**Kick-off: benchtop microplate washer**

Assay laboratories lose time washing plates well by well. We want a benchtop microplate washer with two liquid inlets and an exchangeable 96-well wash head.

- **Volume and cost:** 400 a year. It is a mid-priced instrument; cost counts, but not above clean wells.
- **Plates:** ANSI/SLAS 1 and 4, up to 128.2 x 86.0 mm and 13.5 to 15.5 mm high, 0.1 kg full. Wells are at 9 mm pitch and at least 6.4 mm across; their floors lie 3.5 mm above the plate's foot.
- **Work:** three wash cycles of 300 µL in every well within 60 s, leaving at most 3 µL a well. The head's tips must be rinsed inside the instrument.
- **Head:** up to 1.2 kg full, changed by hand without tools. A 384-well head will follow, so the instrument must know which is fitted.
- **Bottles:** our existing ones stand alongside. They bear 0.5 bar at most and take 6 mm liquid hose and 4 mm air hose.
- **Bench space:** 520 wide, 580 deep, 240 mm high; 21 kg at most.
- **Supply and data:** 100 to 240 V through an IEC C14 inlet, 150 W; USB type B, and a nine-pin port for a plate stacker.
- **Safety:** the loading bay stays open, with no door. No drive may press a finger with more than 50 N. A power cut must not drop the head. Spills must run to the bench, clear of mains parts.
- **Duty:** 50 plates a day for seven years, with salt buffers and detergent.

We assemble in house and have a small machine shop. Suppliers cover castings, printed parts, extrusions, sheet metal, mouldings, turned parts, formed plastics, heat treatment, coatings and circuit boards.

The designer's answer:

## What 60 seconds asks of the liquid

One fill is 96 x 0.3 = 28.8 mL. If it takes 2 s, the flow is 14.4 mL/s. The head's weight hangs in front of its guide, hands reach in at any time, and salt water is everywhere in the bay.

| Choice | Taken | Alternative, and why it loses |
|---|---|---|
| Wells served | all 96 at once: 2 s to fill, an estimated 3 s to empty | 8 at a time: at the same flow in each well, 12 fills of 2 s take 24 s, and a whole cycle has 20 |
| Vertical motion | head comes down | plate goes up: rinsing the tips would need a second lift for the trough |
| Lift drive | lead screw | belt: 18 N on a 6.4 mm pulley radius is 0.11 N m, so an unpowered motor lets the head fall |
| Carrier guide | one rod and a sliding foot | two rods 150 mm apart must be parallel, and the sheet floor that holds them is not that true |
| Liquid drive | air pressure on the bottles | liquid pump: it pulses, and both liquids must be flushed from it |

The wet bay stands on the right, with pumps, valves and display on the left. A tower behind the bay holds the lift. This keeps the instrument to 466 x 521 x 210 mm, measured from the fascia to the gutter at the rear.

## Filling and emptying 96 wells evenly

Each well gets a suction tube of 0.6 bore and a dispense tube of 0.5 bore. At 0.15 mL/s a dispense tube 33.5 long loses 128 µLQ/(πd⁴) = 3.3 kPa. That resistance evens out the wells, and two valves take 1.8 kPa more. The bottles have up to 30 kPa; hoses, couplings and strainer must still be added up.

A 49 mm suction tube clears when the vacuum beats its water column (0.5 kPa) and its surface tension (4 x 0.072/0.0006 = 0.5 kPa). With all tubes open, the pump's 30 L/min holds an estimated 1.9 kPa. A plate's waste stands 28 800/(112 x 78) = 3.3 mm deep in the suction chamber, below the tube mouths at 4 mm.

The suction tips stop 0.5 mm over the well floor. The carrier then shifts 2 mm, so that the suction tip also works near the wall. The dispense tube starts 2 mm off centre, which leaves 3.2 - 2 - 0.6 = 0.6 mm to the wall; after the shift the suction tube has the same 0.6. That is for an 85.48 mm plate: an 86.0 one lies 0.26 further forward, and ANSI/SLAS 4 lets a well stand 0.35 off, which uses up the suction tube's gap. The shift must be set for each plate type. One full motor step is 40/200 = 0.2 mm.

Under the wash place lies a trough. At the bottom of the 52 mm stroke the suction tips stand 14 mm and the dispense tips 10 mm below its brim.

## Clamping a head without tools

The head drops over two pins onto four O-rings, each squeezed 20%, which takes about 30 N a ring. Its weight tips it about the crossbar's front edge. A roller 15.5 mm behind that edge must therefore press with (12 x 61 + 60 x 7.5 + 60 x 18)/15.5 = 146 N. The lever's rim is a spring of about 320 N/mm, bent by 0.7 mm: 225 N. A stack 0.25 mm thin uses up the surplus, so its tolerances must be summed. Once 17 mm up, the head comes forward off its pins; the tower's window leaves 18.5. Three magnetic sensors read its type.

## The carrier

Carrier and plate weigh about 0.7 kg. Friction and acceleration ask under 5 N. The 0.26 N m motor stalls at 0.26/0.00637 = 41 N and is rated at 20 N, 28 N peak. A bush beside the pulley takes the belt's pull. The 8 mm rod sags 1.8 x 287.5³/(48 x 193 000 x 196) = 0.02 mm under the bush nearest its middle. Polymer bushes run dry, so no grease meets the buffer. A sprung clip holds the plate against its rear guides, and a fixed cam opens it at the loading place.

## A lift that gives way to a finger

The screw's lead angle is 5.2° and a polymer nut's friction angle about 8.5°, so dry it locks itself. Raising 50 N takes 50 x 3.5 x tan 13.7° = 43 N mm, which a NEMA 17 motor gives easily.

On the way up, motor force reaches the head mount only through a spring, which is set to 30 N and presses with 44 N after its whole travel of 20 mm. With 18 N of mount and head on it, a finger held under the tower's window gets 12 to 26 N, or 24 to 38 N with no head fitted. Downward, the mount rests by its weight and floats 5 mm. A light barrier opens after about 1.2 mm of either movement.

The nut lifts 151 mm behind the full head's middle and about 64 mm behind the mount's, so the rail takes 12 x 0.151 + 6 x 0.064 = 2.2 N m. Over a 32 mm carriage that is a couple of 69 N, against a rating of 3.72 kN.

Four holes reamed in one jig in the base set lift and carrier to each other: two take the lift's pins and two take spigoted posts under the bay floor.

## Keeping salt water from the electrics

A splash wall parts bay from board. The bay floor has a flush 10 mm drain, which at the floor's 10 mm lip passes 0.6 x 78.5 x √(2 x 9810 x 10) = 21 mL/s, more than the 14.4 being dispensed. A second tray lies under the head's ports. Supply, inlet and switch sit behind a steel box with a sloping roof, and a gutter shelters the inlet.

Four hoses and four leads move with the lift and hang in free loops. Nothing electric rides on the carrier. Sensor plugs do not fit 24 V headers.

## Materials and processes at 400 a year

| Pieces | Material | Process and what it asks |
|---|---|---|
| Cover | flame-retardant ABS | thermoformed: 1.5° draft, 5 mm sheet drawn to 3.1; a mould this large would not pay |
| Fascia, trough | ABS, PP | injection moulded: draft and even walls |
| Base pan, rear panel, mains box | steel DC01 | laser, bent, powder coated |
| Wet sheet parts, lift cheeks | stainless 304 | laser cut, bent unless flat; clinch nuts for threads |
| Carrier, lift parts, crossbar | aluminium 6061-T6 | milled, anodised |
| Head plates, manifolds, port tubes | PET | milled or turned; it keeps its size when wet |
| Head tubes | stainless 304 | sawn, bonded |
| Lever, roller | stainless 420 | hardened and ground |
| Glide rail, glide foot | HDPE, acetal | sawn, turned |
| Belt clamp | PA12 | printed: tooth pockets and flag in one piece |

Motors, rail, belt, pumps, seven valves, supply, display, sensors and fittings are bought.

## Building and servicing it

Base, drip tray and posts come first, then the bay floor with its trough. Splash wall, carrier drive, carrier and belt follow. The lift is built aside and dropped on its pins. Rear panel, mains box, board, valves, pumps and port panel go in next, and the cover last. Six screws and the display's plug free the cover. The carrier motor comes out from the dry side once its pulley's set screw is loosened.

The head's two plates are screwed together before the suction tubes are bonded through both.

## Check against the brief

| Target | Verdict |
|---|---|
| 520 x 580 x 240 mm | met: 466 x 521 x 210 |
| 21 kg | to be tested: 18.5 estimated |
| Plate sizes | met: nest 128.6 x 86.4; with the head up, its guard clears a 15.5 plate by 2.5 and the tips by 4.5 |
| Three cycles in 60 s | to be tested: about 30 s if suction takes 3 s |
| 3 µL left | to be tested: a layer level with the tips is 0.5 x 32 = 16 µL; if the air does not draw it up, they must stop lower |
| Tips rinsed inside | met: they reach 14 and 10 mm below the trough's brim |
| Head changed by hand, type known | met by layout; lever force to be tested. Full head to be weighed: the drawn volumes give about the 1.2 kg allowed; if over, its plates must be thinned |
| Bottles at 0.5 bar | to be tested: the relief valve opens at 0.3. Its upward spread, and the rise that blows off the air pump's flow, come on top: set at 0.5, it would overload the bottles by both, and at 0.3 the two have 0.2 between them. The couplings' outer halves come in the box, and the 6 and 4 mm hoses are pushed onto them |
| 150 W | to be tested: pumps, valves, fan and 5 V take 95, leaving 55 for motors and losses |
| Inlet, USB, stacker port | met: C14 and a 100 to 240 V supply, type B, nine-pin D-sub |
| 50 N on a finger | met upward (38, for a finger up to 25 mm thick); along the bay 41 at stall, with the moving carrier's blow to be tested; downward to be tested, and missed at up to 120 + 18 = 138 if barrier or controller fails |
| Head stays up in a power cut | to be tested with a wet nut: below a friction of about 0.09 the screw no longer locks itself, and needs a brake if the unpowered motor's detent does not hold it |
| Spills clear of mains | to be tested |
| Seven years | to be tested: 87 500 plates, about 25 km of carrier travel. Salt can pit the 304 tubes and the 420 lever and roller: a soak in buffer must clear them, or the steels change |
| Mid-priced | not costed |

Weak spots I accept, except the first, which must be mended before release, and the drain's capacity, which is still to be measured:
- Downward, once the 5 mm float is used up, only the barrier and controller keep the motor's 120 N peak off a hand. The lift must carry the mount but never push it down, even if the nut overruns its 52 mm stroke, so that only the 18 N of mount and head can rest on the hand; the mount's fall when the hand is withdrawn must be damped, and tested. Three things have to be worked out: a slot in the cheeks longer than the nut's whole way, though at the bottom of the stroke the cheeks clear the heads of the lift motor's screws by only 6 mm; a stop that keeps the mount on its rail, as the slot's lower end does now; and the damper. The model has none of this yet: its lift can still push the mount down, and nothing damps the mount's fall.
- The head's liquid ways are sealed for good and can only be flushed.
- The shut inlet valve leaves a 0.23 mL blind leg.
- If the bottles drive more than 21 mL/s, the drain copes only once its tube runs full: measure the flow at 0.3 bar, and widen the bore if water passes the lip.
- The nest is levelled with a picked shim.
- Two moulds are a lot of tooling for 400 a year.

design.py (build123d, millimetres) builds the pieces and their assembly, and ends with product, the parts list, where each made piece names the folder of its shop programs. Its other words: bodies: what moves as one, the first standing still; joins: how the copies of a body hold; joints: a tree, each at 0 in the pose drawn; holds_by: the pair that keeps a setting, or hand, or load; stops: copies that meet at the end of a range; couples: gears, screws, belts and cables; followers: pushed along until they touch; springs: their two ends; cables: drawn only; order: each copy with the way it comes from, and how far; show: about six seconds of the product at work; in_place: wound, tied or threaded where it sits; yearly: how many are made in a year; spec: the ratings, loads, sizes and flows of such a product; aside: pushed off its place meanwhile; drives: what moves each axis; tools: tool points with their payload; unit: two parts of one bought reducer or screw. Part 1 of 5:

FILE: design.py
"""Benchtop microplate washer with two liquid inlets.

x runs from the left side, y from the front of the cover, z up from the bench. The carrier stands at its loading
place and the head mount is up. The exchangeable 96-well head is off, and stands on its guard behind the instrument.
"""
import math
from functools import cache

from build123d import *


UP, DOWN, LEFT, RIGHT, FRONT, REAR = (0, 0, 1), (0, 0, -1), (-1, 0, 0), (1, 0, 0), (0, -1, 0), (0, 1, 0)
ON = (Align.CENTER, Align.CENTER, Align.MIN)
UNDER = (Align.CENTER, Align.CENTER, Align.MAX)


def at(x, y, z, way=UP, across=None):
    """A place whose z axis points the given way."""
    return Plane((x, y, z), x_dir=across or (REAR if abs(way[0]) > 0.9 else RIGHT), z_dir=way).location


def grid(dx, dy):
    """The corners of a rectangle about the origin."""
    return [(sx * dx / 2, sy * dy / 2) for sx in (-1, 1) for sy in (-1, 1)]


# ---- Materials and finishes
ALLOY, STAINLESS, HARD_STAINLESS, STEEL = "aluminium 6061-T6", "stainless steel 304", "stainless steel 420", "steel DC01"
BEIGE, BLUE, WHITE, GREY, MILKY = "#d5d1c0 plastic", "#1c2a58 plastic", "white plastic", "#8d9092 paint", "#e4e2d8 plastic"

# ---- Threads and standard faces
PITCH = {3: 0.5, 4: 0.7, 5: 0.8, 10: 1, 14: 1}  # metric coarse; M10 x 1 for hose fittings, M14 x 1 for drains
CLEAR = {3: 3.4, 4: 4.5, 5: 5.5}
CLINCH = {3: (4.2, 6.3, 1.5), 4: (5.4, 7.9, 2)}  # self-clinching nut: hole in the sheet, body across and high
WASHER = {3: (3.2, 7, 0.5), 4: (4.3, 9, 0.8)}  # ISO 7089
LEAD_IN, DRILL_POINT, HEAD_SINK = 0.4, 0.3, 4.2  # DRILL_POINT: its length over the diameter; HEAD_SINK: counterbore for an M4 cap screw
TAPPING_PILOT, DOWEL_GRIP, SEAT_PLAY = 2.3, 0.02, 0.04  # SEAT_PLAY: across a groove that squares one piece of the lift to the next
DIAMOND_D, DIAMOND_L, DIAMOND_HEAD, DIAMOND_LAND, DIAMOND_FLANK = 4, 10, (3.98, 2.5), 0.8, 30  # a diamond pin: its head across and long, its two lands, and its flanks' angle to the line through them
DIAMOND_COLLAR, COLLAR_SEAT = (5.5, 1), (5.8, 1.2)  # it is pressed in up to its collar, which the sheet then shuts in its counterbore
WELL_PITCH, WELL_COLUMNS, WELL_ROWS = 9, 12, 8  # ANSI/SLAS 4
NEST_L, NEST_W, PLATE_W = 128.6, 86.4, 85.48  # takes an ANSI/SLAS 1 plate up to 128.2 x 86.0
NEMA_SIDE, NEMA_HOLES, NEMA_PILOT, NEMA_L, ENCODER_L = 42.3, 31, 22, 34, 12  # NEMA 17

# ---- Cover
WIDTH, DEPTH, HEIGHT = 466, 501, 210
SKIRT_Z, DECK_Z, TOP_Z = 58, 106, 177
WALL, DRAFT = 3.1, 1.5  # drawn from 5 mm sheet
EDGE_R = 4
LEAN = math.tan(math.radians(DRAFT))
TOWER_X, TOWER_Y, TOWER_CREST_Y = 249, 326, 399
SLOPE_Y, SLOPE_ANGLE = 175, 23
SLOPE = math.tan(math.radians(SLOPE_ANGLE))
CREST_Y = SLOPE_Y + (TOP_Z - DECK_Z) / SLOPE
BAY_X0, BAY_X1, BAY_Y, WINDOW_Z, BAY_R = 268.5, 448.5, 17, 191, 3.5
VENTS, VENT_PITCH, VENT_W, VENT_Y, VENT_Z = 10, 19, 6, 488, 166
VENT_XS = [(TOWER_X + WIDTH) / 2 + (k - (VENTS - 1) / 2) * VENT_PITCH for k in range(VENTS)]
NOTCH_R, PORT_NOTCH = 3, (285, 405, 139)  # from y, to y, top
REAR_NOTCHES = [(20, 262, 158), (354, 436, 72)]  # from x, to x, top: fan and data ports, the inlet's gutter
PAD_L, PAD_H, PAD_Z, PAD_YS, COVER_SCREW_SINK = 30, 12, 65, (60, 240, 465), 0.4
DISPLAY_UP_SLOPE = 89
PANEL_L, PANEL_W, PANEL_T, PANEL_R = 225, 140, 0.5, 5
BEZEL_L, BEZEL_W, SCREEN_L, SCREEN_W = 125, 94, 118, 87
BOSS_D, DISPLAY_HOLES, DISPLAY_T, GLASS_T, GLASS_SIZE = 12, (158, 92), 6.6, 1.2, (130, 99)
FOAM_T, FOAM_SQUEEZE, FOAM_SET_BACK = 2, 0.3, 0.5  # the gasket between glass and cover
BOSS_H = round(DISPLAY_T + GLASS_T + FOAM_T * (1 - FOAM_SQUEEZE), 1)
DISPLAY_AT = Pos(TOWER_X / 2, SLOPE_Y, DECK_Z) * Rot(SLOPE_ANGLE, 0, 0) * Pos(0, DISPLAY_UP_SLOPE, 0)
FASCIA_X, FASCIA_L, FASCIA_H, FASCIA_T = 80, 385, 47, 16
FASCIA_BOW_R, FASCIA_CROWN_X, FASCIA_SWEEP_R, FASCIA_EDGE_R = 4000, 120, 58, 2.5
FASCIA_WALL, FASCIA_BOSS_D, FASCIA_PLAY = 2.2, 6, 0.06  # the play allows for the formed face behind it
FASCIA_BOSSES = [(45, -14), (135, -33), (225, -14), (310, -33)]
FASCIA_AT = Pos(FASCIA_X, 0, DECK_Z) * Rot(90 - DRAFT, 0, 0)

# ---- Chassis
FOOT_H, FOOT_SEAT, BASE_T, SHEET_T = 15, 4.2, 2, 1.5
BASE_X0, BASE_X1, BASE_Y0, BASE_Y1, BASE_RIM_Z, REAR_RIM_Z = 8, 458, 12, 489.5, 72, 68
BASE_Z = FOOT_H + BASE_T
FEET = [(x, y) for x in (40, 426) for y in (55, 468)]
INTAKES, INTAKE_PITCH = [((200, 120), 7), ((300, 466), 3)], 12  # middle and slots: beside the pumps, under the supply
SPLASH_X, SPLASH_Y0, SPLASH_LOW_Z, SPLASH_STEP_Y, SPLASH_TOP_Z, FLANGE = 260, 16, 102, 334, 170, 16
HOSE_WINDOW, HOSE_WINDOW_R, HOSE_WINDOW_AT = (39, 70), 5, at(SPLASH_X, 321.5, 59, RIGHT)
REAR_X0, REAR_X1, REAR_Z0, REAR_Z1 = 14, 452, 54, 170
REAR_Y = BASE_Y1  # the rear panel laps over the outside of the base, so what runs down it stays outside
GUTTER_W, GUTTER_Z, GUTTER_ANGLE, GUTTER_L, GUTTER_RELIEF = 74, 60.5, 120, 14, (2, 5)  # over the mains inlet; its ends spill 12 to each side of it
PORT_X, PORT_Y0, PORT_Y1, PORT_Z0, PORT_Z1 = BASE_X0 + BASE_T, 280, 410, 30, 143
WASTE_Y, CHANNEL_YS, LIQUID_Z, AIR_Z, LEVEL_Z = 305, (345, 385), 126, 104, 84
LIQUID_THREAD, AIR_THREAD, LEVEL_THREAD, COUPLING_L, LEVEL_L = 16, 11, 12, 26, 10
INLET_X, INLET_Z, INLET_CUT, INLET_HOLES, INLET_FLANGE = 395, 40, (27.5, 32), 40, 3  # IEC 60320 C14
SWITCH_Y, SWITCH_Z, SWITCH_CUT = 465, 40, (19.4, 22)
INLET_TABS, SWITCH_TABS = [(-7, 3), (7, 3), (0, 7)], [(0, -5.5), (0, 5.5), (7, -5.5), (7, 5.5)]
EARTH_AT, REAR_EARTH_AT, TERMINAL_T, NUT_M4 = (360, 449), at(215, REAR_Y, 108, FRONT, DOWN), 0.8, (4, 7, 3.2)
SUPPLY_SIZE, SUPPLY_HOLES, TERMINAL_PITCH = (159, 97, 30), (117, 77), 9.5
TERMINAL_X, TERMINAL_YS, TERMINAL_Z = 71, [-41 + TERMINAL_PITCH * k for k in range(7)], 19.5  # L, N, earth, 0 V twice, 24 V twice
SUPPLY_AT = at(360, REAR_Y, 117, FRONT)
FAN_SIDE, FAN_T, FAN_HOLES = 60, 25, 50
FAN_AT = at(55, REAR_Y, 118, FRONT)
BOX_Y, BOX_X1, BOX_Z1, BOX_ROOF_ANGLE, BOX_ROOF_L, BOX_FOOT_XS = 441, 455.5, 183, 10, 53, (406, 450)  # the box round all that carries mains
SCREEN_WALL_X, SCREEN_WALL_YS, SCREEN_WALL_Z1, SCREEN_WALL_STEP_Y, SCREEN_WALL_CORNER = 206, (292, 485), 156, 347, 24  # the wall before the board
HOSE_ROOF_Z, HOSE_ROOF_W = 68.5, 51
DRIP_X0, DRIP_X1, DRIP_Y0, DRIP_Y1, DRIP_H, DRIP_DRAINS = 263.5, 455, 298, 350, 7.5, [(285, 322), (432, 322)]  # the tray under the head's ports
DRIP_Z = BASE_Z + SHEET_T

# ---- Bay and carrier axis
BAY_CENTRE = 362
POST_H, LOCATOR_D, LOCATOR_SEAT, LOCATOR_PLAY = 35, 10, 6, 0.06  # two posts have a spigot at each end
FLOOR_Z = BASE_Z + POST_H + SHEET_T
TRAY_X0, TRAY_X1, TRAY_Y0, TRAY_Y1, TRAY_RIM_Z = 263.5, 453, 15, 305.5, 91
TRAY_LIP_Z, TRAY_FLAT_X = FLOOR_Z + 10, TRAY_X0 + 2 * SHEET_T  # the low left side passes under the motor's shaft
ROD_X, ROD_Z, ROD_D, ROD_PLAY, ROD_THREAD_L, ROD_SCREW_HOLE = 288, 83, 8, 0.05, 8, 4.1
ROD_Y0, ROD_Y1 = TRAY_Y0 + SHEET_T, TRAY_Y1 - SHEET_T
BUSH_D, BUSH_L, BUSH_FLANGE, BUFFER_T = 10, 10, 1, 2
LOAD_Y, WASH_Y = 101, 238  # the nest's centre when it is loaded, and the plate's when it is washed
CARRIER_Z, CARRIER_W, CARRIER_FRONT, CARRIER_REAR, CARRIER_H = 76, 164, -67, 61, 30
DISH_Z, RIM_Z, RIM_W, SEAT_Z, GUIDE_LEAD = 19, 21.5, 4, 22, 5.5
GUIDE_X, GUIDE_Y, SEAT_CORNER, RELIEF_D, MILL_R = 50, 26, (67, 45), 5, 3.2
DRAIN_GRID, DRAIN_COUNT, DRAIN_D, WEEP_AT = (92, 66), 5, 2.5, (-8, -59)
HOLLOW_W, HOLLOW_FRONT, HOLLOW_H, ROD_SLOT = 126, -61, 14, (100, 10.4, 12.5)
LUG = (10.5, -59, -49, 12, 22)  # reach, from y, to y, bottom, top
GLIDE_AT, GLIDE_PIN_AT = (76.5, 46), (76.5, 39)
CLIP_X, CLIP_T, CLIP_PIVOT, CLIP_PLAY, CLIP_SLOT = 57, 5, (-52, 17), 0.2, (-59, -39, 27.2)  # CLIP_SLOT: from y, to y, top
CLIP_R, CLIP_STOP_R, CLIP_Z = 1.5, 6.5, 24  # its corners, the stop pin from the pivot, the height of its spring
CLIP_NOSE, CLIP_BACK, CLIP_TOE = (8.2, 5.6), (-0.4, 7.5), (8.3, -21)  # centres of its corners, y and z from the pivot while it grips a plate
CLIP_HEEL, CLIP_CHIN = (-1.7, -0.5), [(2.5, -4), (8, -4)]
CLIP_SHUT, CLIP_OPEN, CLIP_WIDEST = -6, 18, 22  # degrees from its grip: with the nest empty, on the cam, at its stop
CLIP_PIN_D, CLIP_PIN_L, CLIP_PIN_SEAT, CLIP_BORE = 3, 30, 17, 5.2
CAP_X, CAP_SIZE, CAP_RECESS, CAP_PLAY, CAP_SCREW_X = 66, (24, 6, 2.5), 4.5, 0.2, 70
CLIP_SPRING_Y = CARRIER_FRONT + CAP_RECESS
CLIP_AT = Pos(CLIP_X, *CLIP_PIVOT) * Rot(CLIP_OPEN, 0, 0)
CLIP_SEAT_Y, CLIP_TOE_AT = (CLIP_AT * Pos(0, *CLIP_BACK)).position.Y - CLIP_R, (CLIP_AT * Pos(0, *CLIP_TOE)).position
CLIP_SPRING = dict(wire=0.4, outer=4.6, active_coils=6, free_length=12.5, fitted_length=round(CLIP_SEAT_Y - CLIP_SPRING_Y, 2))
CAM_Y0, CAM_T, CAM_LAND, CAM_RAMP, CAM_SCREW_YS = 46, 8, 20, 6, (5, 21)  # holds the clip open from the loading place to the front stop
CAM_H = round(CARRIER_Z + CLIP_TOE_AT.Z - CLIP_R - FLOOR_Z, 2)
CAM_AT = Pos(BAY_CENTRE + CLIP_X, CAM_Y0, FLOOR_Z)
CARRIER_AT = Pos(BAY_CENTRE, LOAD_Y, CARRIER_Z)
CARRIER_RANGE = [ROD_Y0 + BUFFER_T + BUSH_FLANGE - LOAD_Y - CARRIER_FRONT, ROD_Y1 - BUFFER_T - BUSH_FLANGE - LOAD_Y - CARRIER_REAR]
BELT_X, BELT_Z, DRIVE_Y, BELT_SPAN, BELT_W, BELT_PITCH, PULLEY_TEETH = 294.5, 67, 37, 250, 6, 2, 20  # GT2
PULLEY_R, BELT_BACK, BELT_LAND, BELT_TOOTH = PULLEY_TEETH * BELT_PITCH / (2 * math.pi), 0.38, 0.25, 0.7
IDLER_Y, SHAFT_L, SHAFT_FLAT_L, PULLEY_HUB, IDLER_SLEEVE = DRIVE_Y + BELT_SPAN, 40, 15, 7, 10
MOTOR_PLATE, MOTOR_PLATE_HOLES, MOTOR_SETTING = (66, 42, 2), 54, 1.2  # the setting lines the shaft up with its bush
SHAFT_BLOCK, SHAFT_BOSS, SHAFT_BLOCK_HOLES, SHAFT_BUSH = (9, 32), (13, 20), 23, (5, 7, 5, 11)
CLAMP_Y, CLAMP_L, CLAMP_T, CLAMP_SCREW_Z, CLAMP_SCREW_PITCH, CLAMP_UNDER = 12, 28, 3, 15.8, 20, 6.5
SHELF_X0, SHELF_X1, SHELF_Y0, SHELF_Y1, SHELF_T, EAR_T = TRAY_FLAT_X, 282, 58, 274, 12, 7
SHELF_SCREW_X, SHELF_POST_YS, SHELF_SCREW_YS = 274, (66, 142, 267), (205, 218)
BARRIER_X, BARRIER_SIZE, BARRIER_GAP, BARRIER_EAR, BARRIER_FOOT, BARRIER_SCREW = 269.5, (13, 8, 11), 5, 15, 3, 10
BARRIER_YS = (LOAD_Y + CLAMP_Y, WASH_Y + CLAMP_Y)
UNDER_FLAG_Z, UNDER_FLAG_RISE = FLOOR_Z + SHELF_T + BARRIER_FOOT / 2, 14  # the rear barrier's lead lies on the sensor rail, under the flag's way, and rises from there through its grommet
IDLER_FOOT, IDLER_LUG, IDLER_SLOTS = (TRAY_FLAT_X, 289.5, 276, 301), (283, 72), [(275, 282), (275, 295)]
STRIP_X0, STRIP_X1, STRIP_T, LIP_X, LIP_GAP, LIP_T = 430, 450, 8, 444.5, 5, 2
STRIP_Y0, STRIP_Y1, STRIP_SCREW_X = 18.5, 296, 438
STRIP_POST_YS, STRIP_POCKET, STRIP_SCREW_YS, STRIP_PILOT_L = (45, 175, 283), (8.5, 2.5), range(27, 272, 61), 6.3  # all under the rail
GLIDE_D, GLIDE_FLANGE_D, GLIDE_FLANGE_T, GLIDE_SHIM = 10, 17, 4.2, (4, 8, 0.5)  # the shim is picked to level the nest under the probes
GLIDE_H = CARRIER_Z - GLIDE_SHIM[2] - FLOOR_Z - STRIP_T
FLOOR_POSTS = [(307, 70), (307, 95)]
OVERFLOW_AT, OVERFLOW_THREAD, OVERFLOW_THREAD_L, OVERFLOW_D, OVERFLOW_BORE = (358, 39), 14, 10, 12.6, 10
OVERFLOW_HOLE, OVERFLOW_SINK, OVERFLOW_RIM, OVERFLOW_WASHER = 14.5, 1, 0.2, (14.2, 20, 2)  # its countersunk head lies flush with the floor
TROUGH_Y, TROUGH_L, TROUGH_W, TROUGH_H, TROUGH_R, TROUGH_WALL = 250, 122, 100, 26.5, 6, 2.2
TROUGH_EDGE_Z, TROUGH_DRAIN_Z, TROUGH_DRAFT, TROUGH_BOSS_X, SEALING_WASHER = 10, 4.2, 1.5, 52, (3.2, 9, 2)
STEM_D, STEM_BORE, STEM_L = 6, 4, 18.5  # push-in stem of size 6: it leaves the elbow's release collar 1.5 free
SPIGOT_L, SPIGOT_ROOT, SPIGOT_BORES = 22, 8.8, (3.6, 4.2)
GROMMET_SMALL, GROMMET_SPIGOT, GROMMET_LARGE = (14, 10, 18, 2), (12, 8, 16, 1.5), (18, 14, 22, 2)  # hole, bore, flange, lip; a three-way XH plug passes the small one
ELBOW_D, ELBOW_SOCKET, ELBOW_DROP, ELBOW_REACH, ELBOW_COLLAR, ELBOW_BORE = 12.8, 17, 21, 20, (11, 2.5), 4.2  # push-in fitting of size 6
BEAM_Z, BEAM_NOTCH, REFLECTOR, REFLECTOR_TAB = 100, (7, 3.5), (16, 8, 0.5), 20  # the plate sensor's beam crosses the bay 2.5 over the carrier's rim

# ---- Lift
LIFT_RANGE, FLOAT, RELIEF = [-52, 1], 5, 20  # at the bottom the suction probes stand 14 and the dispense probes 10 under the trough's brim
BAR_L, BAR_Y0, BAR_Y1, BAR_Z0, BAR_Z1, BAR_R = 166, 314, 343, 122, 146, 10
BAR_W, BAR_H = BAR_Y1 - BAR_Y0, BAR_Z1 - BAR_Z0
BAR_SCREWS, PIN_SPAN, PIN_Y, PIN_D, PIN_H, PIN_L = (24, 14), 146, 327, 5, 26, 36
LIQUID_PORT, SUCTION_PORT = (24, 321.5), (33, 332)  # from the centre, y
SEAL_BORE, SEAL_CORD, SEAL_SINK = 5, 2, 1.6  # O-ring 5 x 2; the head squeezes it 20%
CUP_D, CUP_BORE, CUP_DEPTH, CUP_FLOOR, TUBE_BORE = 10.7, 8.9, 1.5, 1.5, 9.5  # the seal lies in a cup on its tube
LIQUID_ELBOW_Z, SUCTION_ELBOW_Z = 89, 78
ID_XS, ID_Y, ID_Z, ID_D, ID_DEPTH, ID_PROUD = (-48, 41, 55), 337, 128, 5, 20, 5
BUMPER_H = 10
COLUMN_W, COLUMN_Y0, COLUMN_Z0, COLUMN_HOLE = 32, 326, DRIP_Z + BUMPER_H - LIFT_RANGE[0], (-8, 334, 2.5, 6)  # COLUMN_HOLE: x from the centre, y, size, depth
BLOCK_WIDTH, COLUMN_LIP, COLUMN_LIP_Z1 = 27, 1, 120  # the rail's carriage lies between two lips on the column's back, and the left one squares it
POST_W, POST_Y1, POST_STEP_Y, POST_STEP_Z, POST_TOP_Z, SHOE_D = 10, 339, 332, 167, 186, 9
SHOE_RACE, SHOE_PLAY, SHOE_SPACER = (4.1, 5.6, 4), 0.1, (4, 8, 0.5)  # the sleeve that the shoe turns on, and a shim ring at each end
BLOCK_Z, BLOCK_HOLES, BLOCK_H, RAIL_Z0, RAIL_L, RAIL_W, RAIL_PITCH = 104, 20, 13, 26, 125, 12, 25  # size 12 rail
RAIL_Y = BAR_Y1 + BLOCK_H
RAIL_ROOM = 0.2  # rail and carriage are each pushed against the left flank of their seat as they are screwed down; the right flank stands off by this
RAIL_HOLE_ZS = [RAIL_Z0 + RAIL_PITCH * (k + 0.5) for k in range(RAIL_L // RAIL_PITCH)]
UPRIGHT_W, UPRIGHT_Y0, UPRIGHT_Y1, UPRIGHT_Z1, UPRIGHT_SINK, UPRIGHT_SCREWS = 26, 355, 374, 176, 2, 13
SOLE_L, SOLE_Y0, SOLE_Y1, SOLE_T, SOLE_SCREWS = 80, 351, 430, 8, [(x, y) for x in (-33, 33) for y in (384, 422)]
SOLE_DOWEL_D, SOLE_DOWELS = 4, [(BAY_CENTRE + x, 403) for x in (-34, 34)]  # a round dowel locates the sole, a diamond pin clocks it
SOLE_Z = BASE_Z + SOLE_T
SCREW_Y, LIFT_MOTOR_Z, SCREW_L, SCREW_D, SCREW_LEAD = 404, 72, 100, 8, 2  # Tr8 x 2
BRACKET_W, BRACKET_T, BRACKET_Z1, BRACKET_SCREW_X, BRACKET_SCREW_Z = 44, 3, 91, 8, 85
YOKE_W, YOKE_Y0, YOKE_Y1, YOKE_Z, YOKE_T, NUT_HOLES, NUT_FLANGE = 30, 380, 421, 139, 12, 16, 3.5
YOKE_TAIL, SADDLE_L, SADDLE_T, SADDLE_FLOOR, SADDLE_BORE = (2, 433), 34, 20, 8, 10  # YOKE_TAIL: to x from the centre, to y
SADDLE_POSTS, SADDLE_POST_HOLE, SPRING_POCKET_D, YOKE_POCKET = [(10.5, -12.5), (-10.5, 12.5)], 5.2, 24, 7.5
SADDLE_Z = YOKE_Z + YOKE_T + RELIEF
BAR_PIN_Z, BAR_PIN_SEAT = SADDLE_Z + SADDLE_T - SADDLE_FLOOR / 2, 8
RELIEF_SPRING_Z = YOKE_Z + YOKE_T - YOKE_POCKET
RELIEF_SPRING = dict(wire=1.5, outer=22.5, active_coils=7, free_length=84, fitted_length=SADDLE_Z + SADDLE_T - SADDLE_FLOOR - RELIEF_SPRING_Z)  # 30 N as fitted, 44 N at its stop
HOME_FLAG_Y, HOME_BARRIER_Z, TOUCH_Y, TOUCH_Z, FLAG_PROUD = 383, 157, 429, YOKE_Z + YOKE_T / 2, 8
CHEEK_OUTLINE = [(327.5, 81), (373, 81), (373, 136), (437, 136), (437, 163), (419, 163), (412, 193), (396, 193), (385, 160), (352, 160), (352, 110), (327.5, 110)]
CHEEK_DOWEL, CHEEK_DOWEL_Y, CHEEK_SCREW_Y, CHEEK_ZS = (4, 10), 332.5, 338.5, (86, 104)
SHIELD_Y, SHIELD_X1, SHIELD_Z1, SHIELD_OPEN_X, SHIELD_OPEN_Z = 346, BASE_X1 - BASE_T, 200, 340, 136
SHIELD_Z0, SHIELD_LEG_X, SHIELD_LEG_Z0, SHIELD_LEG_FLANGE = 21, 447, 56, 32  # its lower edge hangs in the drip tray

# ---- Wash head, about the middle of its probes, z from its seating face
HEAD_W, HEAD_FRONT, HEAD_REAR, HEAD_R, GUARD_T = 166, -71, 103, 5, 2
DISPENSE_T, SUCTION_T, LID_T = 9, 13, 4.5
CHAMBER, CHAMBER_DEPTH, CHANNEL_W, PORT_D = (112, 78), 5, 6.4, 5
MOUTH_H = 4  # the suction probes end so high over the chamber's floor that a whole plate's waste stays below them
RUNG_W, RUNG_YS, HEADER_W, RETURN_X, RETURN_Y, GALLERY_DEPTH = 5.2, (-36, 34), 10, 58.2, 50.2, 2.5  # the liquid's ways
DOME_D, DOME_DEPTH, RETURN_TUBE, RETURN_SEAT = 9, 6.8, (6, 0.5, 10), 5  # RETURN_TUBE: diameter, wall, length
DISPENSE_GASKET_T, SUCTION_GASKET_T, GASKET_RIM, GASKET_SQUEEZE, GASKET_PLAY = 1.5, 2, 3, 0.2, 0.6  # solid silicone
DISPENSE_SINK, SUCTION_SINK = (t * (1 - GASKET_SQUEEZE) for t in (DISPENSE_GASKET_T, SUCTION_GASKET_T))
SUCTION_PROBE, DISPENSE_PROBE = (1.2, 0.3, 28), (1.2, 0.35, 24)  # diameter, wall, length below the head
GLUE_GAP, WICK_GAP, PROBE_OFFSET = 0.05, 0.1, 2  # every probe is bonded with epoxy in each plate that it passes; the wider gap is a suction probe's second seat
PLATE_SCREWS = grid(140, 52) + [(side * x, y) for x, y in ((15, -54), (10, 52), (47, 80)) for side in (-1, 1)]  # all round the liquid's gasket: they shut it before the probes are bonded, and keep it shut with the lid off
HEAD_DOWELS, HEAD_DOWEL = [(x, HEAD_FRONT + 7.5) for x in (-62, 62)], (3, 20)
HEAD_SCREWS = [(x, y) for x in (-70, 70) for y in (-52, 0, 52)] + [(-24, -54), (24, -54), (0, 52), (-50, 90), (50, 90)]
HEAD_NOTCH, MAGNET_D, MAGNET_T = (14, 83), 4, 2
GUARD_DROP, GUARD_REAR, GUARD_SCREW_X, GUARD_NOTCH, GUARD_ARCH = 30, 65, 50, (-61, -43, -5), (78, 60, -24)  # notch and arch: from x, to y, top
LEVER_Y, LEVER_T, LEVER_L, LEVER_R, LEVER_RANGE = 66, 4, 58, 27, [0, 70]  # it is locked at its stop
FINGER_W, FINGER_GAP, FINGER_ROOT, FINGER_SET = 6, 3, 165, 0.7  # the lever's rim is a spring of 320 N/mm, which the shoe bends by FINGER_SET
FINGER_ROOM, FINGER_ROOM_ANGLES = (9, 1.5), (50, 195)  # width and depth of the recess under it, whose floor takes an overload
STOP_R, STOP_ANGLE, STOP_D, STOP_PLAY = 13, 150, 4, 0.4
RAMP_X, RAMP_Y, RAMP_Z, RAMP_ANGLE = 14, 12, 2.5, 7
DETENT_Y, DETENT_DEPTH, DETENT_ANGLE = 19.5, 0.1, 4  # past the ramp's crest the shoe drops into this notch
GRIP_SIZE, GRIP_AT, GRIP_SCREW_PITCH, GRIP_SINK = (36, 10, 10), (-38, -2), 22, 0.2
HEAD_H, PIVOT_SINK, PIN_PLAYS = DISPENSE_T + SUCTION_T + LID_T, 0.8, (0.1, 0.4)  # the left pin locates the head, the right one clocks it
PIN_LAND, PIN_RELIEF_D = 1.6, 7  # the pins bear on so short a land that a head held 4 degrees off level does not jam
SHOE_Z = round(BAR_Z1 + HEAD_H + LEVER_T - DETENT_DEPTH - FINGER_SET + (SHOE_D - SHOE_PLAY) / 2, 2)
HEAD_AT = Pos(TOWER_X, DEPTH + 75, GUARD_DROP)  # taken off
WELLS = [((i - (WELL_COLUMNS - 1) / 2) * WELL_PITCH, (j - (WELL_ROWS - 1) / 2) * WELL_PITCH) for j in range(WELL_ROWS) for i in range(WELL_COLUMNS)]

# ---- Pumps and manifolds
BLOCK_L, BLOCK_W, BLOCK_T, GALLERY_Y, GALLERY_Z, GALLERY_D = 124, 44, 30, -10, 11, 9
VALVE_Y, VALVE_PORTS, VALVE_HOLES, VALVE_PITCH, VALVE_FLANGE, VALVE_BORE, TWIN_PORT = -4, 12, 24, 34, 12, 6, 9
FITTING_THREAD, FITTING_DEPTH, FITTING_L, BLOCK_SCREWS = 10, 8, 20, [(-56, 14), (56, 14)]
VALVE_SCREWS, VALVE_LEAD = [(side * VALVE_HOLES / 2,) * 2 for side in (-1, 1)], (16, 42)
HOSE, AIR_HOSE, FILTER_L, STRAINER_L, TRANSDUCER_L, RELIEF_L = 6, 4, 55, 40, 35, 26
STATIONS = (-VALVE_PITCH, 0, VALVE_PITCH)
VACUUM_PORTS = (-VALVE_PITCH - TWIN_PORT, -VALVE_PITCH + TWIN_PORT, 0, VALVE_PITCH)
AIR_TAPS = (-34, -14, 6)  # bottle B, transducer, bottle A
RELIEF_PORT = at(AIR_TAPS[1], BLOCK_W / 2, GALLERY_Z, REAR)
LIQUID_L, LIQUID_W, LIQUID_T, VALVE_INSET = 68, 46, 34, 17  # the liquid block, about the middle of its lower front edge; VALVE_INSET: from the upper front edge
LIQUID_INLETS, LIQUID_SCREWS, PLUG_SINK = [(9, 13), (23, 23)], [(-28, 39), (28, 39)], (15, 7)  # LIQUID_INLETS: y and z of A and B in its left end
LIQUID_AT, VACUUM_AT, AIR_AT = Pos(157, 438, BASE_Z), Pos(140, 296, BASE_Z) * Rot(0, 0, -90), Pos(68, 351, BASE_Z) * Rot(0, 0, -90)
MOUNT_H, PUMP_FOOT, PUMP_TAIL, WASTE_PUMP_PORTS, AIR_PUMP_PORTS = 15, 3, 16, [(14, 12), (-14, 48)], [(8, 12), (-8, 38)]
WASTE_PUMP_AT, WASTE_PUMP_HOLES = Pos(116, 90, BASE_Z + MOUNT_H), (68, 96)
AIR_PUMP_AT, AIR_PUMP_HOLES = Pos(42, 135, BASE_Z + MOUNT_H), (46, 64)

# ---- Main board
BOARD_L, BOARD_W, BOARD_T, BOARD_STANDOFF = 150, 96, 1.6, 10
BOARD_HOLES = [(-66, -43), (-66, 43), (64, -43), (70, 43), (-20, 29), (22, -29)]
BOARD_AT = at(SPLASH_X + SHEET_T - BOARD_STANDOFF, 413, 119, LEFT, FRONT)
PLUG_H, PLUG_PITCH, SMALL_PITCH, POWER_PITCH = 11, 2.5, 2, 3.96  # series XH, PH and VH are drawn equally high
XH, PH = ("XH", PLUG_PITCH, 3), ("PH", SMALL_PITCH, 2)  # series, pitch, amperes
CONNECTORS = {"Two-way": (2, *XH), "Three-way": (3, *XH), "Four-way": (4, *XH), "Level": (2, *PH), "Motor": (4, *PH)}  # no sensor's plug fits a header that carries 24 V
TOP_ROW = ["Fan", "Inlet B", "Inlet A", "Dispense", "Level B", "Vent", "Suction", "Prime", "Trough", "Level A", "Level waste"]
FRONT_COLUMN = [("Display", "Four-way"), ("Air pump", "Two-way"), ("Waste pump", "Two-way"), ("Plate", "Three-way"), ("Carrier in", "Three-way"), ("Carrier out", "Three-way"),
                ("Carrier encoder", "Four-way"), ("Carrier motor", "Motor")]
BOTTOM_ROW = [("Head 3", "Three-way"), ("Head 2", "Three-way"), ("Lift motor", "Motor"), ("Lift encoder", "Four-way"), ("Touch", "Three-way"), ("Lift home", "Three-way"), ("Head 1", "Three-way")]
SOCKETS = {**{name: ("Level" if "Level" in name else "Two-way", -58 + 10 * k, 41) for k, name in enumerate(TOP_ROW)}, "Pressure": ("Three-way", 55, 41),
           **{name: (kind, 65, 29.75 - 8.5 * k) for k, (name, kind) in enumerate(FRONT_COLUMN)},
           **{name: (kind, -34 + 14.5 * k, -41) for k, (name, kind) in enumerate(BOTTOM_ROW)}}  # connector, x, y
POWER_XY, USB_Y, DSUB_Y = (-52, -40), 22, -12
SOCKET_LEGS = [(2.3, -68.2, USB_Y, (0, 12)), (3.2, -66.3, DSUB_Y, (0, 25)), (1.7, POWER_XY[0], POWER_XY[1] - 0.55, (POWER_PITCH, 0))]  # pairs of holes: size, middle, spacing

# ---- Where the fasteners stand; z of each place points out of the work
COVER_SCREWS = [at(x, y, PAD_Z, way) for x, way in ((COVER_SCREW_SINK, LEFT), (WIDTH - COVER_SCREW_SINK, RIGHT)) for y in PAD_YS]
FASCIA_SCREWS = [FASCIA_AT * at(x, y, -WALL, DOWN) for x, y in FASCIA_BOSSES]
FOOT_SCREWS = [at(x, y, FOOT_H - FOOT_SEAT, DOWN) for x, y in FEET]
SOLE_SCREW_PLACES = [Pos(BAY_CENTRE + x, y, SOLE_Z) for x, y in SOLE_SCREWS]
SPLASH_SCREWS = [at(SPLASH_X - 9, y, BASE_Z + SHEET_T) for y in (85, 200, 365, 470)]
REAR_SCREWS = [at(x, REAR_Y + SHEET_T, 61, REAR) for x in (30, 150, 300, 444)]
BRACE_SCREWS = [at(SPLASH_X + 10, REAR_Y + SHEET_T, z, REAR) for z in (90, 160)]
PORT_SCREWS = [at(BASE_X0, y, z, LEFT) for y in (PORT_Y0 + 10, PORT_Y1 - 10) for z in (37, 52)]
INLET_SCREWS = [at(INLET_X + side * INLET_HOLES / 2, BASE_Y1 + INLET_FLANGE, INLET_Z, REAR) for side in (-1, 1)]
SUPPLY_SCREWS = [SUPPLY_AT * at(x, y, -SHEET_T - WASHER[3][2], DOWN) for x, y in grid(*SUPPLY_HOLES)]
FAN_SCREWS = [FAN_AT * at(x, y, -SHEET_T, DOWN) for x, y in grid(FAN_HOLES, FAN_HOLES)]
SHIELD_SCREWS = [at(SPLASH_X + 2 * SHEET_T, SHIELD_Y + 11, z, RIGHT) for z in (85, 115, 145)]
SHIELD_LEG_SCREWS = [at(BASE_X1, SHIELD_Y + y, 64, RIGHT) for y in (12, 25)]
BOX_SCREWS = [at(SPLASH_X + 2 * SHEET_T, BOX_Y - 10, z, RIGHT) for z in (95, 130)]
BOX_FOOT_SCREWS = [Pos(x, BOX_Y - 10, BASE_Z + SHEET_T) for x in (BOX_FOOT_XS[0] + 8, BOX_FOOT_XS[1] - 8)]
SCREEN_WALL_SCREWS = [Pos(SCREEN_WALL_X + 10, y, BASE_Z + SHEET_T) for y in (365, 435)]
CARRIER_MOTOR_AT = at(SPLASH_X - MOTOR_PLATE[2], DRIVE_Y, BELT_Z, RIGHT, UP)
CARRIER_MOTOR_SCREWS = [CARRIER_MOTOR_AT * Pos(x, y, MOTOR_PLATE[2]) for x, y in grid(NEMA_HOLES, NEMA_HOLES)]
MOTOR_PLATE_SCREWS = [CARRIER_MOTOR_AT * at(side * MOTOR_PLATE_HOLES / 2, 0, -WASHER[3][2], DOWN) for side in (-1, 1)]
SHAFT_BLOCK_AT = Pos(275.5, DRIVE_Y, FLOOR_Z)
SHAFT_BLOCK_SCREWS = [SHAFT_BLOCK_AT * Pos(0, side * SHAFT_BLOCK_HOLES / 2, EAR_T) for side in (-1, 1)]
SHELF_SCREWS = [at(SHELF_SCREW_X, y, FLOOR_Z + SHELF_T) for y in SHELF_SCREW_YS]
IDLER_SCREWS = [Pos(x, y, FLOOR_Z + EAR_T) for x, y in IDLER_SLOTS]
LIFT_MOTOR_AT = Pos(BAY_CENTRE, SCREW_Y, LIFT_MOTOR_Z) * Rot(0, 0, -90)
PLATE_SENSOR_AT, PLATE_SENSOR_T, PLATE_SENSOR_L, PLATE_SENSOR_HOLES = at(SPLASH_X, WASH_Y, BEAM_Z - BEAM_NOTCH[1], LEFT, FRONT), 5, 12, (-10, 10)
PLATE_SENSOR_SCREWS = [PLATE_SENSOR_AT * Pos(x, 0, PLATE_SENSOR_T) for x in PLATE_SENSOR_HOLES]
BOARD_STANDOFFS = [BOARD_AT * Pos(x, y, -BOARD_STANDOFF) for x, y in BOARD_HOLES]
LOCATORS, STRIP_POSTS = [(SHELF_SCREW_X, y) for y in SHELF_POST_YS[::2]], [(STRIP_SCREW_X, y) for y in STRIP_POST_YS]
POSTS = STRIP_POSTS + FLOOR_POSTS + [(SHELF_SCREW_X, SHELF_POST_YS[1])]
ROD_SCREWS = [at(ROD_X, TRAY_Y0, ROD_Z, FRONT), at(ROD_X, TRAY_Y1, ROD_Z, REAR)]
UNDER_FLOOR = FLOOR_Z - SHEET_T - SEALING_WASHER[2]
TROUGH_SCREWS = [at(BAY_CENTRE + side * TROUGH_BOSS_X, TROUGH_Y, UNDER_FLOOR, DOWN) for side in (-1, 1)]
STRIP_SCREWS = [at(STRIP_SCREW_X, y, UNDER_FLOOR, DOWN) for y in STRIP_SCREW_YS]
CAM_SCREWS = [at(BAY_CENTRE + CLIP_X, CAM_Y0 + y, UNDER_FLOOR, DOWN) for y in CAM_SCREW_YS]
MANIFOLD_SCREWS = [block * Pos(x, y, BLOCK_T + WASHER[4][2]) for block, spots in ((LIQUID_AT, LIQUID_SCREWS), (VACUUM_AT, BLOCK_SCREWS), (AIR_AT, BLOCK_SCREWS)) for x, y in spots]
LIQUID_VALVES = [Pos(VALVE_PITCH / 2, VALVE_INSET, LIQUID_T), at(-VALVE_PITCH / 2, 0, LIQUID_T - VALVE_INSET, FRONT), Pos(-VALVE_PITCH / 2, VALVE_INSET, LIQUID_T)]  # dispense, inlet A, inlet B
VALVES = [LIQUID_AT * valve for valve in LIQUID_VALVES] + [block * Pos(x, VALVE_Y, BLOCK_T) for block, stations in ((VACUUM_AT, STATIONS), (AIR_AT, STATIONS[2:])) for x in stations]
PUMP_MOUNTS = [pump * Pos(x, y, -MOUNT_H) for pump, holes in ((WASTE_PUMP_AT, WASTE_PUMP_HOLES), (AIR_PUMP_AT, AIR_PUMP_HOLES)) for x, y in grid(*holes)]
BARRIERS = [Pos(BARRIER_X, y, FLOOR_Z + SHELF_T) for y in BARRIER_YS] + [
    at(BAY_CENTRE, UPRIGHT_Y1, HOME_BARRIER_Z, REAR), at(BAY_CENTRE + COLUMN_W / 2, TOUCH_Y, TOUCH_Z, LEFT)]
BARRIER_SCREWS = [barrier * Pos(0, -BARRIER_SCREW, BARRIER_FOOT) for barrier in BARRIERS]
LIQUID_COUPLINGS = [at(PORT_X, y, LIQUID_Z, LEFT) for y in (*CHANNEL_YS, WASTE_Y)]
AIR_COUPLINGS = [at(PORT_X, y, AIR_Z, LEFT) for y in CHANNEL_YS]
LEVEL_SOCKETS = [at(PORT_X, y, LEVEL_Z, LEFT) for y in (*CHANNEL_YS, WASTE_Y)]
SMALL_GROMMETS = [at(SPLASH_X, y - 30, 73, RIGHT) for y in BARRIER_YS] + [at(SPLASH_X, y, z, RIGHT) for y, z in ((474, 32), (413, 56))]  # barriers, earth, head sensors
LARGE_GROMMETS = [at(SPLASH_X, y, z, RIGHT) for y, z in ((255, 33), (392, 48), (458, 48))]  # trough hose, sensors, power
BAR_PORTS = [(BAY_CENTRE + side * dx, y) for dx, y in (LIQUID_PORT, SUCTION_PORT) for side in (-1, 1)]  # feed, return, suction twice
ELBOWS = [Pos(x, y, z) * Rot(0, 0, heading) for (x, y), z, heading in zip(
    BAR_PORTS, (LIQUID_ELBOW_Z,) * 2 + (SUCTION_ELBOW_Z,) * 2, (180, 200, 180, 215))]
DRAIN_ELBOW = Pos(BAY_CENTRE, TROUGH_Y, FLOOR_Z - SPIGOT_L + ELBOW_SOCKET - ELBOW_DROP) * Rot(0, 0, 180)


def behind(screws, grip):
    """Where the nuts of these screws stand: on the far face of what they clamp."""
    return [screw * at(0, 0, -grip, DOWN) for screw in screws]


# ---- Clinch nuts give every thread in a sheet
BASE_NUTS = (behind(FOOT_SCREWS, FOOT_SEAT + BASE_T) + behind(SOLE_SCREW_PLACES, SOLE_T + BASE_T) + behind(SPLASH_SCREWS + BOX_FOOT_SCREWS + SCREEN_WALL_SCREWS, SHEET_T + BASE_T)
             + behind(MANIFOLD_SCREWS, WASHER[4][2] + BLOCK_T + BASE_T) + behind(COVER_SCREWS, BASE_X0 + BASE_T - COVER_SCREW_SINK))
INLET_NUTS = behind(INLET_SCREWS, INLET_FLANGE + BASE_T)
WALL_NUTS = (behind(BRACE_SCREWS + SHIELD_SCREWS + BOX_SCREWS, 2 * SHEET_T) + behind(PLATE_SENSOR_SCREWS, PLATE_SENSOR_T + SHEET_T)
             + behind(MOTOR_PLATE_SCREWS, WASHER[3][2] + MOTOR_PLATE[2] + SHEET_T))
REAR_NUTS, PORT_NUTS, SHIELD_NUTS = (behind(screws, BASE_T + SHEET_T) for screws in (REAR_SCREWS, PORT_SCREWS, SHIELD_LEG_SCREWS))
FLOOR_NUTS = behind(SHELF_SCREWS, SHELF_T + SHEET_T) + behind(IDLER_SCREWS + SHAFT_BLOCK_SCREWS, EAR_T + SHEET_T)
CHEEK_NUTS = behind(BARRIER_SCREWS[3:], BARRIER_FOOT + SHEET_T)


# ---- Features that many pieces share; each cuts at the places that are current
def bore(d, depth, lead=0):
    """A round hole down from the face, with a lead-in if it takes a fit."""
    Cylinder(d / 2, depth, align=UNDER, mode=Mode.SUBTRACT)
    if lead:
        Cone(d / 2, d / 2 + lead, lead, align=UNDER, mode=Mode.SUBTRACT)


def jig_drilled(d, depth):
    """A blind hole that ends in the drill's point."""
    bore(d, depth)
    with Locations((0, 0, -depth)):
        Cone(0, d / 2, DRILL_POINT * d, align=UNDER, mode=Mode.SUBTRACT)


def tapped(d, depth):
    """A blind thread, drilled four pitches deeper."""
    bore(d, depth)
    bore(d - PITCH[d], depth + 4 * PITCH[d])


def countersunk(d, depth):
    """A clearance hole for an ISO 10642 screw whose head lies flush."""
    bore(CLEAR[d], depth)
    Cone(d / 2, 1.12 * d, 0.62 * d, align=UNDER, mode=Mode.SUBTRACT)


def pierce(places, d, reach=8):
    """Holes through a sheet, in line with the given places."""
    with Locations(*places):
        Cylinder(d / 2, 2 * reach, mode=Mode.SUBTRACT)


def span(x0, x1, y0, y1, z0, z1, mode=Mode.ADD):
    """A box between limits."""
    with Locations((x0, y0, z0)):
        Box(x1 - x0, y1 - y0, z1 - z0, align=Align.MIN, mode=mode)


def channel(u0, u1, v, left, right, t):
    """The section of a sheet that lies on v from u0 to u1, with ends bent up to left and right (None: flat), inner radius t."""
    with BuildSketch() as section:
        for inset, mode in ((0, Mode.ADD), (t, Mode.SUBTRACT)):
            with BuildSketch(mode=mode) as side:
                with Locations((u0 + inset if left else u0, v + inset)):
                    Rectangle(u1 - u0 - inset * (bool(left) + bool(right)), 500, align=Align.MIN)
                corners = side.vertices().group_by(Axis.Y)[0].sort_by(Axis.X)
                fillet([corner for corner, bent in zip(corners, (left, right)) if bent], 2 * t - inset)
        for u, top in ((u0, left), (u1, right)):
            if top:
                with Locations((u, top)):
                    Rectangle(4 * t, 500, align=(Align.CENTER, Align.MIN), mode=Mode.SUBTRACT)
    return section.sketch


# ---- Cover and trim
def cover_block(x0, x1, side, inset, foot, edge):
    """One of the convex bodies of the cover: its side view, between drafted sides that stand at x0 and x1 on the deck."""
    low, high = LEAN * (foot - DECK_Z) + inset, LEAN * (HEIGHT + 10 - DECK_Z) + inset
    with BuildPart() as block:
        with BuildSketch(Plane.YZ.offset(x0 - 10)):
            Polygon(*side, align=None)
            if inset:
                offset(amount=-inset, kind=Kind.INTERSECTION)
        extrude(amount=x1 - x0 + 20)
        with BuildSketch(Plane.XZ):
            Polygon((x0 + low, foot), (x1 - low, foot), (x1 - high, HEIGHT + 10), (x0 + high, HEIGHT + 10), align=None)
        extrude(amount=DEPTH + 10, both=True, mode=Mode.INTERSECT)
        fillet([e for e in block.edges() if e.center().Z > foot + 1], edge)
    return block.part


@cache
def cover_form(inset, foot, edge):
    """The cover as a solid down to foot: its outside, or with an inset the room in it."""
    z, side = foot - 10, LEAN * (DECK_Z - SKIRT_Z)
    rear = lambda h: (DEPTH - LEAN * (h - SKIRT_Z), h)
    tower = lambda h: (TOWER_Y + LEAN * (h - DECK_Z), h)
    toe = SLOPE_Y - 20 / SLOPE
    with BuildPart() as form:
        add(cover_block(side, WIDTH - side, [(LEAN * (z - DECK_Z), z), rear(z), rear(DECK_Z), (0, DECK_Z)], inset, foot, edge))
        add(cover_block(side, TOWER_X, [(toe, z), rear(z), rear(TOP_Z), (CREST_Y, TOP_Z), (toe, DECK_Z - 20)], inset, foot, edge))
        add(cover_block(TOWER_X, WIDTH - side, [tower(z), rear(z), rear(TOP_Z), (TOWER_CREST_Y, HEIGHT), tower(HEIGHT)], inset, foot, edge))
        meeting = tower(DECK_Z + (TOWER_Y - SLOPE_Y) / (1 / SLOPE - LEAN))  # the left housing runs on into the tower
        add(cover_block(TOWER_X - 30, TOWER_X + 30, [tower(z), rear(z), rear(TOP_Z), (CREST_Y, TOP_Z), meeting], inset, foot, edge))
        split(bisect_by=Plane.XY.offset(foot))
    return form.part

def make_cover():
    with BuildPart() as cover:
        add(cover_form(0, 30, EDGE_R))
        add(cover_form(WALL, 25, EDGE_R - WALL), mode=Mode.SUBTRACT)
        split(bisect_by=Plane.XY.offset(SKIRT_Z))
        with BuildSketch(Plane.XY.offset(DECK_Z - 10)), Locations(((BAY_X0 + BAY_X1) / 2, BAY_Y)):  # bay
            RectangleRounded(BAY_X1 - BAY_X0, TOWER_Y - BAY_Y + 10, BAY_R, align=(Align.CENTER, Align.MIN))
        extrude(amount=20, mode=Mode.SUBTRACT)
        with BuildSketch(Plane.XZ.offset(5 - TOWER_Y)), Locations(((BAY_X0 + BAY_X1) / 2, WINDOW_Z)):  # window in the tower
            RectangleRounded(BAY_X1 - BAY_X0, WINDOW_Z - DECK_Z + 10, NOTCH_R, align=(Align.CENTER, Align.MAX))
        extrude(amount=-15, mode=Mode.SUBTRACT)
        with BuildSketch(Plane(DISPLAY_AT)):
            RectangleRounded(SCREEN_L, SCREEN_W, BAY_R)
        extrude(amount=6, both=True, mode=Mode.SUBTRACT)
        with BuildSketch(Plane.XY.offset(VENT_Z)), Locations(*[(x, VENT_Y + 15) for x in VENT_XS]):
            SlotOverall(30, VENT_W, rotation=90)
        extrude(amount=30, mode=Mode.SUBTRACT)
        for plane, notches in ((Plane.YZ.offset(-2), [PORT_NOTCH]), (Plane.XZ.offset(-DEPTH - 2), REAR_NOTCHES)):
            with BuildSketch(plane):
                for start, end, top in notches:
                    with Locations(((start + end) / 2, top)):
                        RectangleRounded(end - start, top - SKIRT_Z + 10, NOTCH_R, align=(Align.CENTER, Align.MAX))
            extrude(amount=12, mode=Mode.SUBTRACT)
        pierce(FASCIA_SCREWS, CLEAR[3])
        with Locations(*COVER_SCREWS), Locations((0, 0, 0.5)):
            bore(CLEAR[4], 6)
            Cone(2, 5, 3, align=UNDER, mode=Mode.SUBTRACT)
    return cover.part


PAD_T = BASE_X0 - WALL - LEAN * (PAD_Z - SKIRT_Z)
PAD_SECTION = [(-PAD_H / 2, 0), (PAD_H / 2, 0), (PAD_H / 2, PAD_T - LEAN * PAD_H / 2), (-PAD_H / 2, PAD_T + LEAN * PAD_H / 2)]


def make_cover_pad():  # fills the gap between skirt and base
    with BuildPart() as pad:
        with BuildSketch(Plane.YZ):
            Polygon(*PAD_SECTION, align=None)
        extrude(amount=PAD_L / 2, both=True)
        Hole(CLEAR[4] / 2)
    return pad.part


def make_display_boss():
    with BuildPart() as boss:
        Cylinder(BOSS_D / 2, BOSS_H, align=ON)
        Hole(TAPPING_PILOT / 2)
    return boss.part


def make_display_gasket():  # closed-cell EPDM, self-adhesive; the display's screws squeeze it to the height of the bosses
    with BuildPart() as gasket:
        with BuildSketch():
            RectangleRounded(*GLASS_SIZE, 2)
            RectangleRounded(SCREEN_L + 2 * FOAM_SET_BACK, SCREEN_W + 2 * FOAM_SET_BACK, BAY_R + FOAM_SET_BACK, mode=Mode.SUBTRACT)
        extrude(amount=FOAM_T)
    return gasket.part


def make_display_surround():
    with BuildPart() as film:
        with BuildSketch():
            RectangleRounded(PANEL_L, PANEL_W, PANEL_R)
            RectangleRounded(BEZEL_L, BEZEL_W, PANEL_R, mode=Mode.SUBTRACT)
        extrude(amount=PANEL_T)
    return film.part


@cache
def fascia_form(inset):
    """The fascia as a solid, seen from the front with its upper left corner at the origin; with an inset, the room in it."""
    centre = (math.sqrt(FASCIA_SWEEP_R ** 2 - (FASCIA_SWEEP_R - FASCIA_H) ** 2), FASCIA_SWEEP_R - FASCIA_H)
    with BuildPart() as form:
        with BuildSketch() as outline:
            with BuildLine():
                Polyline((centre[0], -FASCIA_H), (FASCIA_L, -FASCIA_H), (FASCIA_L, 0), (0, 0))
                RadiusArc((0, 0), (centre[0], -FASCIA_H), -FASCIA_SWEEP_R)
            make_face()
            fillet([v for v in outline.vertices() if abs(v.X - centre[0]) > 1], 4)
            if inset:
                offset(amount=-inset)
        extrude(amount=FASCIA_T + 2, taper=DRAFT)
        with BuildSketch(Plane.XZ), Locations((FASCIA_CROWN_X, FASCIA_T - FASCIA_BOW_R)):
            Circle(FASCIA_BOW_R - inset)
        extrude(amount=FASCIA_H + 10, both=True, mode=Mode.INTERSECT)
        bow = max((f for f in form.faces() if f.center().Z > 1), key=lambda f: f.area)
        fillet(bow.edges(), max(FASCIA_EDGE_R - inset, 0.8))
    return form.part


@cache
def fascia_room():
    """What the core forms behind the fascia: the room less the screw bosses."""
    with BuildPart() as room:
        add(fascia_form(FASCIA_WALL))
        with Locations(*FASCIA_BOSSES):
            Cone(FASCIA_BOSS_D / 2 - 0.2, FASCIA_BOSS_D / 2, FASCIA_T, align=ON, mode=Mode.SUBTRACT)
            Cone(TAPPING_PILOT / 2 + 0.05, TAPPING_PILOT / 2 - 0.1, FASCIA_T, align=ON)
        add(fascia_form(FASCIA_WALL), mode=Mode.INTERSECT)
    return room.part


def make_fascia():
    with BuildPart() as fascia:
        add(fascia_form(0))
        add(fascia_room(), mode=Mode.SUBTRACT)
    return fascia.part


# ---- Chassis: holes stand in line with the fasteners of the assembly
def make_base_pan():
    inner = 2 * BASE_T
    with BuildPart() as pan:
        with BuildSketch(Plane.XZ.offset(-BASE_Y0 - inner)):
            add(channel(BASE_X0, BASE_X1, FOOT_H, BASE_RIM_Z, BASE_RIM_Z, BASE_T))
        extrude(amount=-(BASE_Y1 - BASE_Y0 - 2 * inner))
        with BuildSketch(Plane.YZ.offset(BASE_X0 + inner)):
            add(channel(BASE_Y0, BASE_Y1, FOOT_H, BASE_RIM_Z, REAR_RIM_Z, BASE_T))
        extrude(amount=BASE_X1 - BASE_X0 - 2 * inner)
        for y, rim in ((BASE_Y0, BASE_RIM_Z), (BASE_Y1 - BASE_T, REAR_RIM_Z)):  # front and rear wall close the corners
            span(BASE_X0, BASE_X1, y, y + BASE_T, FOOT_H + inner + 3, rim)
        with BuildSketch(Plane.XY.offset(FOOT_H)):
            for middle, slots in INTAKES:
                with Locations(middle), GridLocations(1, INTAKE_PITCH, 1, slots):
                    SlotOverall(50, 5)
        extrude(amount=BASE_T, mode=Mode.SUBTRACT)
        with Locations(at(INLET_X, BASE_Y1, INLET_Z, REAR)):
            Box(*INLET_CUT, 10, mode=Mode.SUBTRACT)
        with Locations(at(BASE_X1, SWITCH_Y, SWITCH_Z, RIGHT)):
            Box(*SWITCH_CUT, 10, mode=Mode.SUBTRACT)
        floor = lambda points: [(x, y, BASE_Z) for x, y in points]
        pierce(floor(POSTS) + PUMP_MOUNTS, CLEAR[4])
        pierce(BASE_NUTS, CLINCH[4][0])
        pierce(INLET_NUTS + REAR_NUTS, CLINCH[3][0])
        pierce(PORT_SCREWS + SHIELD_LEG_SCREWS, CLEAR[3])
        pierce(floor([EARTH_AT]), 4.05)
        pierce(floor([OVERFLOW_AT] + DRIP_DRAINS), OVERFLOW_HOLE)
        pierce(floor(LOCATORS), LOCATOR_SEAT)  # these and the dowel holes are reamed in one jig: they set the lift to the carrier
        pierce(floor(SOLE_DOWELS), SOLE_DOWEL_D + DOWEL_GRIP)
    return pan.part


SPLASH_AT = Pos(SPLASH_X, SPLASH_Y0, BASE_Z)


def make_splash_wall():  # parts the wet bay from the pumps and the board
    length, step, low, top = REAR_Y - SPLASH_Y0, SPLASH_STEP_Y - SPLASH_Y0, SPLASH_LOW_Z - BASE_Z, SPLASH_TOP_Z - BASE_Z
    with BuildPart() as wall:
        with BuildSketch(Plane.XZ):
            add(channel(-FLANGE, SHEET_T, 0, None, top, SHEET_T))
        extrude(amount=-(length - 2 * SHEET_T))
        with BuildSketch(Plane(at(0, 0, top, DOWN))):  # the rear panel is screwed to this flange
            add(channel(0, FLANGE, -length, -step, None, SHEET_T))
        extrude(amount=SPLASH_TOP_Z - REAR_RIM_Z - 1)
        span(-1, 3, -1, step, low, top + 1, Mode.SUBTRACT)
        span(-FLANGE, SHEET_T, length - 2 * BASE_T - 0.5, length, 0, 4 * SHEET_T, Mode.SUBTRACT)  # clears the bend of the base
        with BuildSketch(Plane(SPLASH_AT.inverse() * PLATE_SENSOR_AT)):  # the plate sensor looks through this notch, and covers it
            RectangleRounded(BEAM_NOTCH[0], 20, 1.5, align=(Align.CENTER, Align.MIN))
        extrude(amount=-SHEET_T, mode=Mode.SUBTRACT)
        with BuildSketch(Plane(SPLASH_AT.inverse() * HOSE_WINDOW_AT)):
            RectangleRounded(*HOSE_WINDOW, HOSE_WINDOW_R)
        extrude(amount=SHEET_T, mode=Mode.SUBTRACT)
        with Locations(SPLASH_AT.inverse()):
            pierce(SPLASH_SCREWS, CLEAR[4])
            pierce(WALL_NUTS + BOARD_STANDOFFS, CLINCH[3][0])
            pierce(CARRIER_MOTOR_SCREWS, 5.8 + MOTOR_SETTING)
            pierce([CARRIER_MOTOR_AT], NEMA_PILOT + MOTOR_SETTING)
            pierce(SMALL_GROMMETS, GROMMET_SMALL[0])
            pierce(LARGE_GROMMETS, GROMMET_LARGE[0])
    return wall.part


REAR_AT = at(REAR_X0, REAR_Y + SHEET_T, REAR_Z0, FRONT)


def make_rear_panel():
    left, foot, turn = INLET_X - GUTTER_W / 2 - REAR_X0, GUTTER_Z - REAR_Z0, math.radians(GUTTER_ANGLE)
    slit, root = GUTTER_RELIEF[0], foot + GUTTER_RELIEF[1]
    with BuildPart() as panel:
        with BuildSketch():
            RectangleRounded(REAR_X1 - REAR_X0, REAR_Z1 - REAR_Z0, 3, align=Align.MIN)
            fan = (REAR_AT.inverse() * FAN_AT).position
            for k in range(-3, 4):  # fan grille
                with Locations((fan.X, fan.Y + 7 * k)):
                    SlotOverall(round(2 * math.sqrt(28 ** 2 - (7 * k) ** 2)), 4.5, mode=Mode.SUBTRACT)
            for y, up, size in ((USB_Y, 5.5, (12.5, 13.5)), (DSUB_Y, 6.25, (11.5, 31))):
                spot = (REAR_AT.inverse() * BOARD_AT * Pos(0, y, BOARD_T + up)).position
                with Locations((spot.X, spot.Y)):
                    RectangleRounded(*size, 1, mode=Mode.SUBTRACT)
        extrude(amount=SHEET_T)
        span(left - slit, left + GUTTER_W + slit, 0, root, 0, SHEET_T, Mode.SUBTRACT)
        with BuildSketch(Plane.YZ.offset(left)):  # the gutter catches what comes off the mains box's roof and off the back of the cover
            with BuildLine():
                FilletPolyline((root, 0), (foot, 0), (foot - GUTTER_L * math.cos(turn), -GUTTER_L * math.sin(turn)), radius=SHEET_T)
                offset(amount=SHEET_T, side=Side.RIGHT)
            make_face()
        extrude(amount=GUTTER_W)
        with Locations(REAR_AT.inverse()):
            pierce([REAR_EARTH_AT], 4.05)
            pierce(REAR_SCREWS + BRACE_SCREWS + SUPPLY_SCREWS, CLEAR[3])
            pierce(FAN_SCREWS, CLEAR[4])
    return panel.part


PORT_AT = at(PORT_X, PORT_Y0, PORT_Z0, RIGHT)
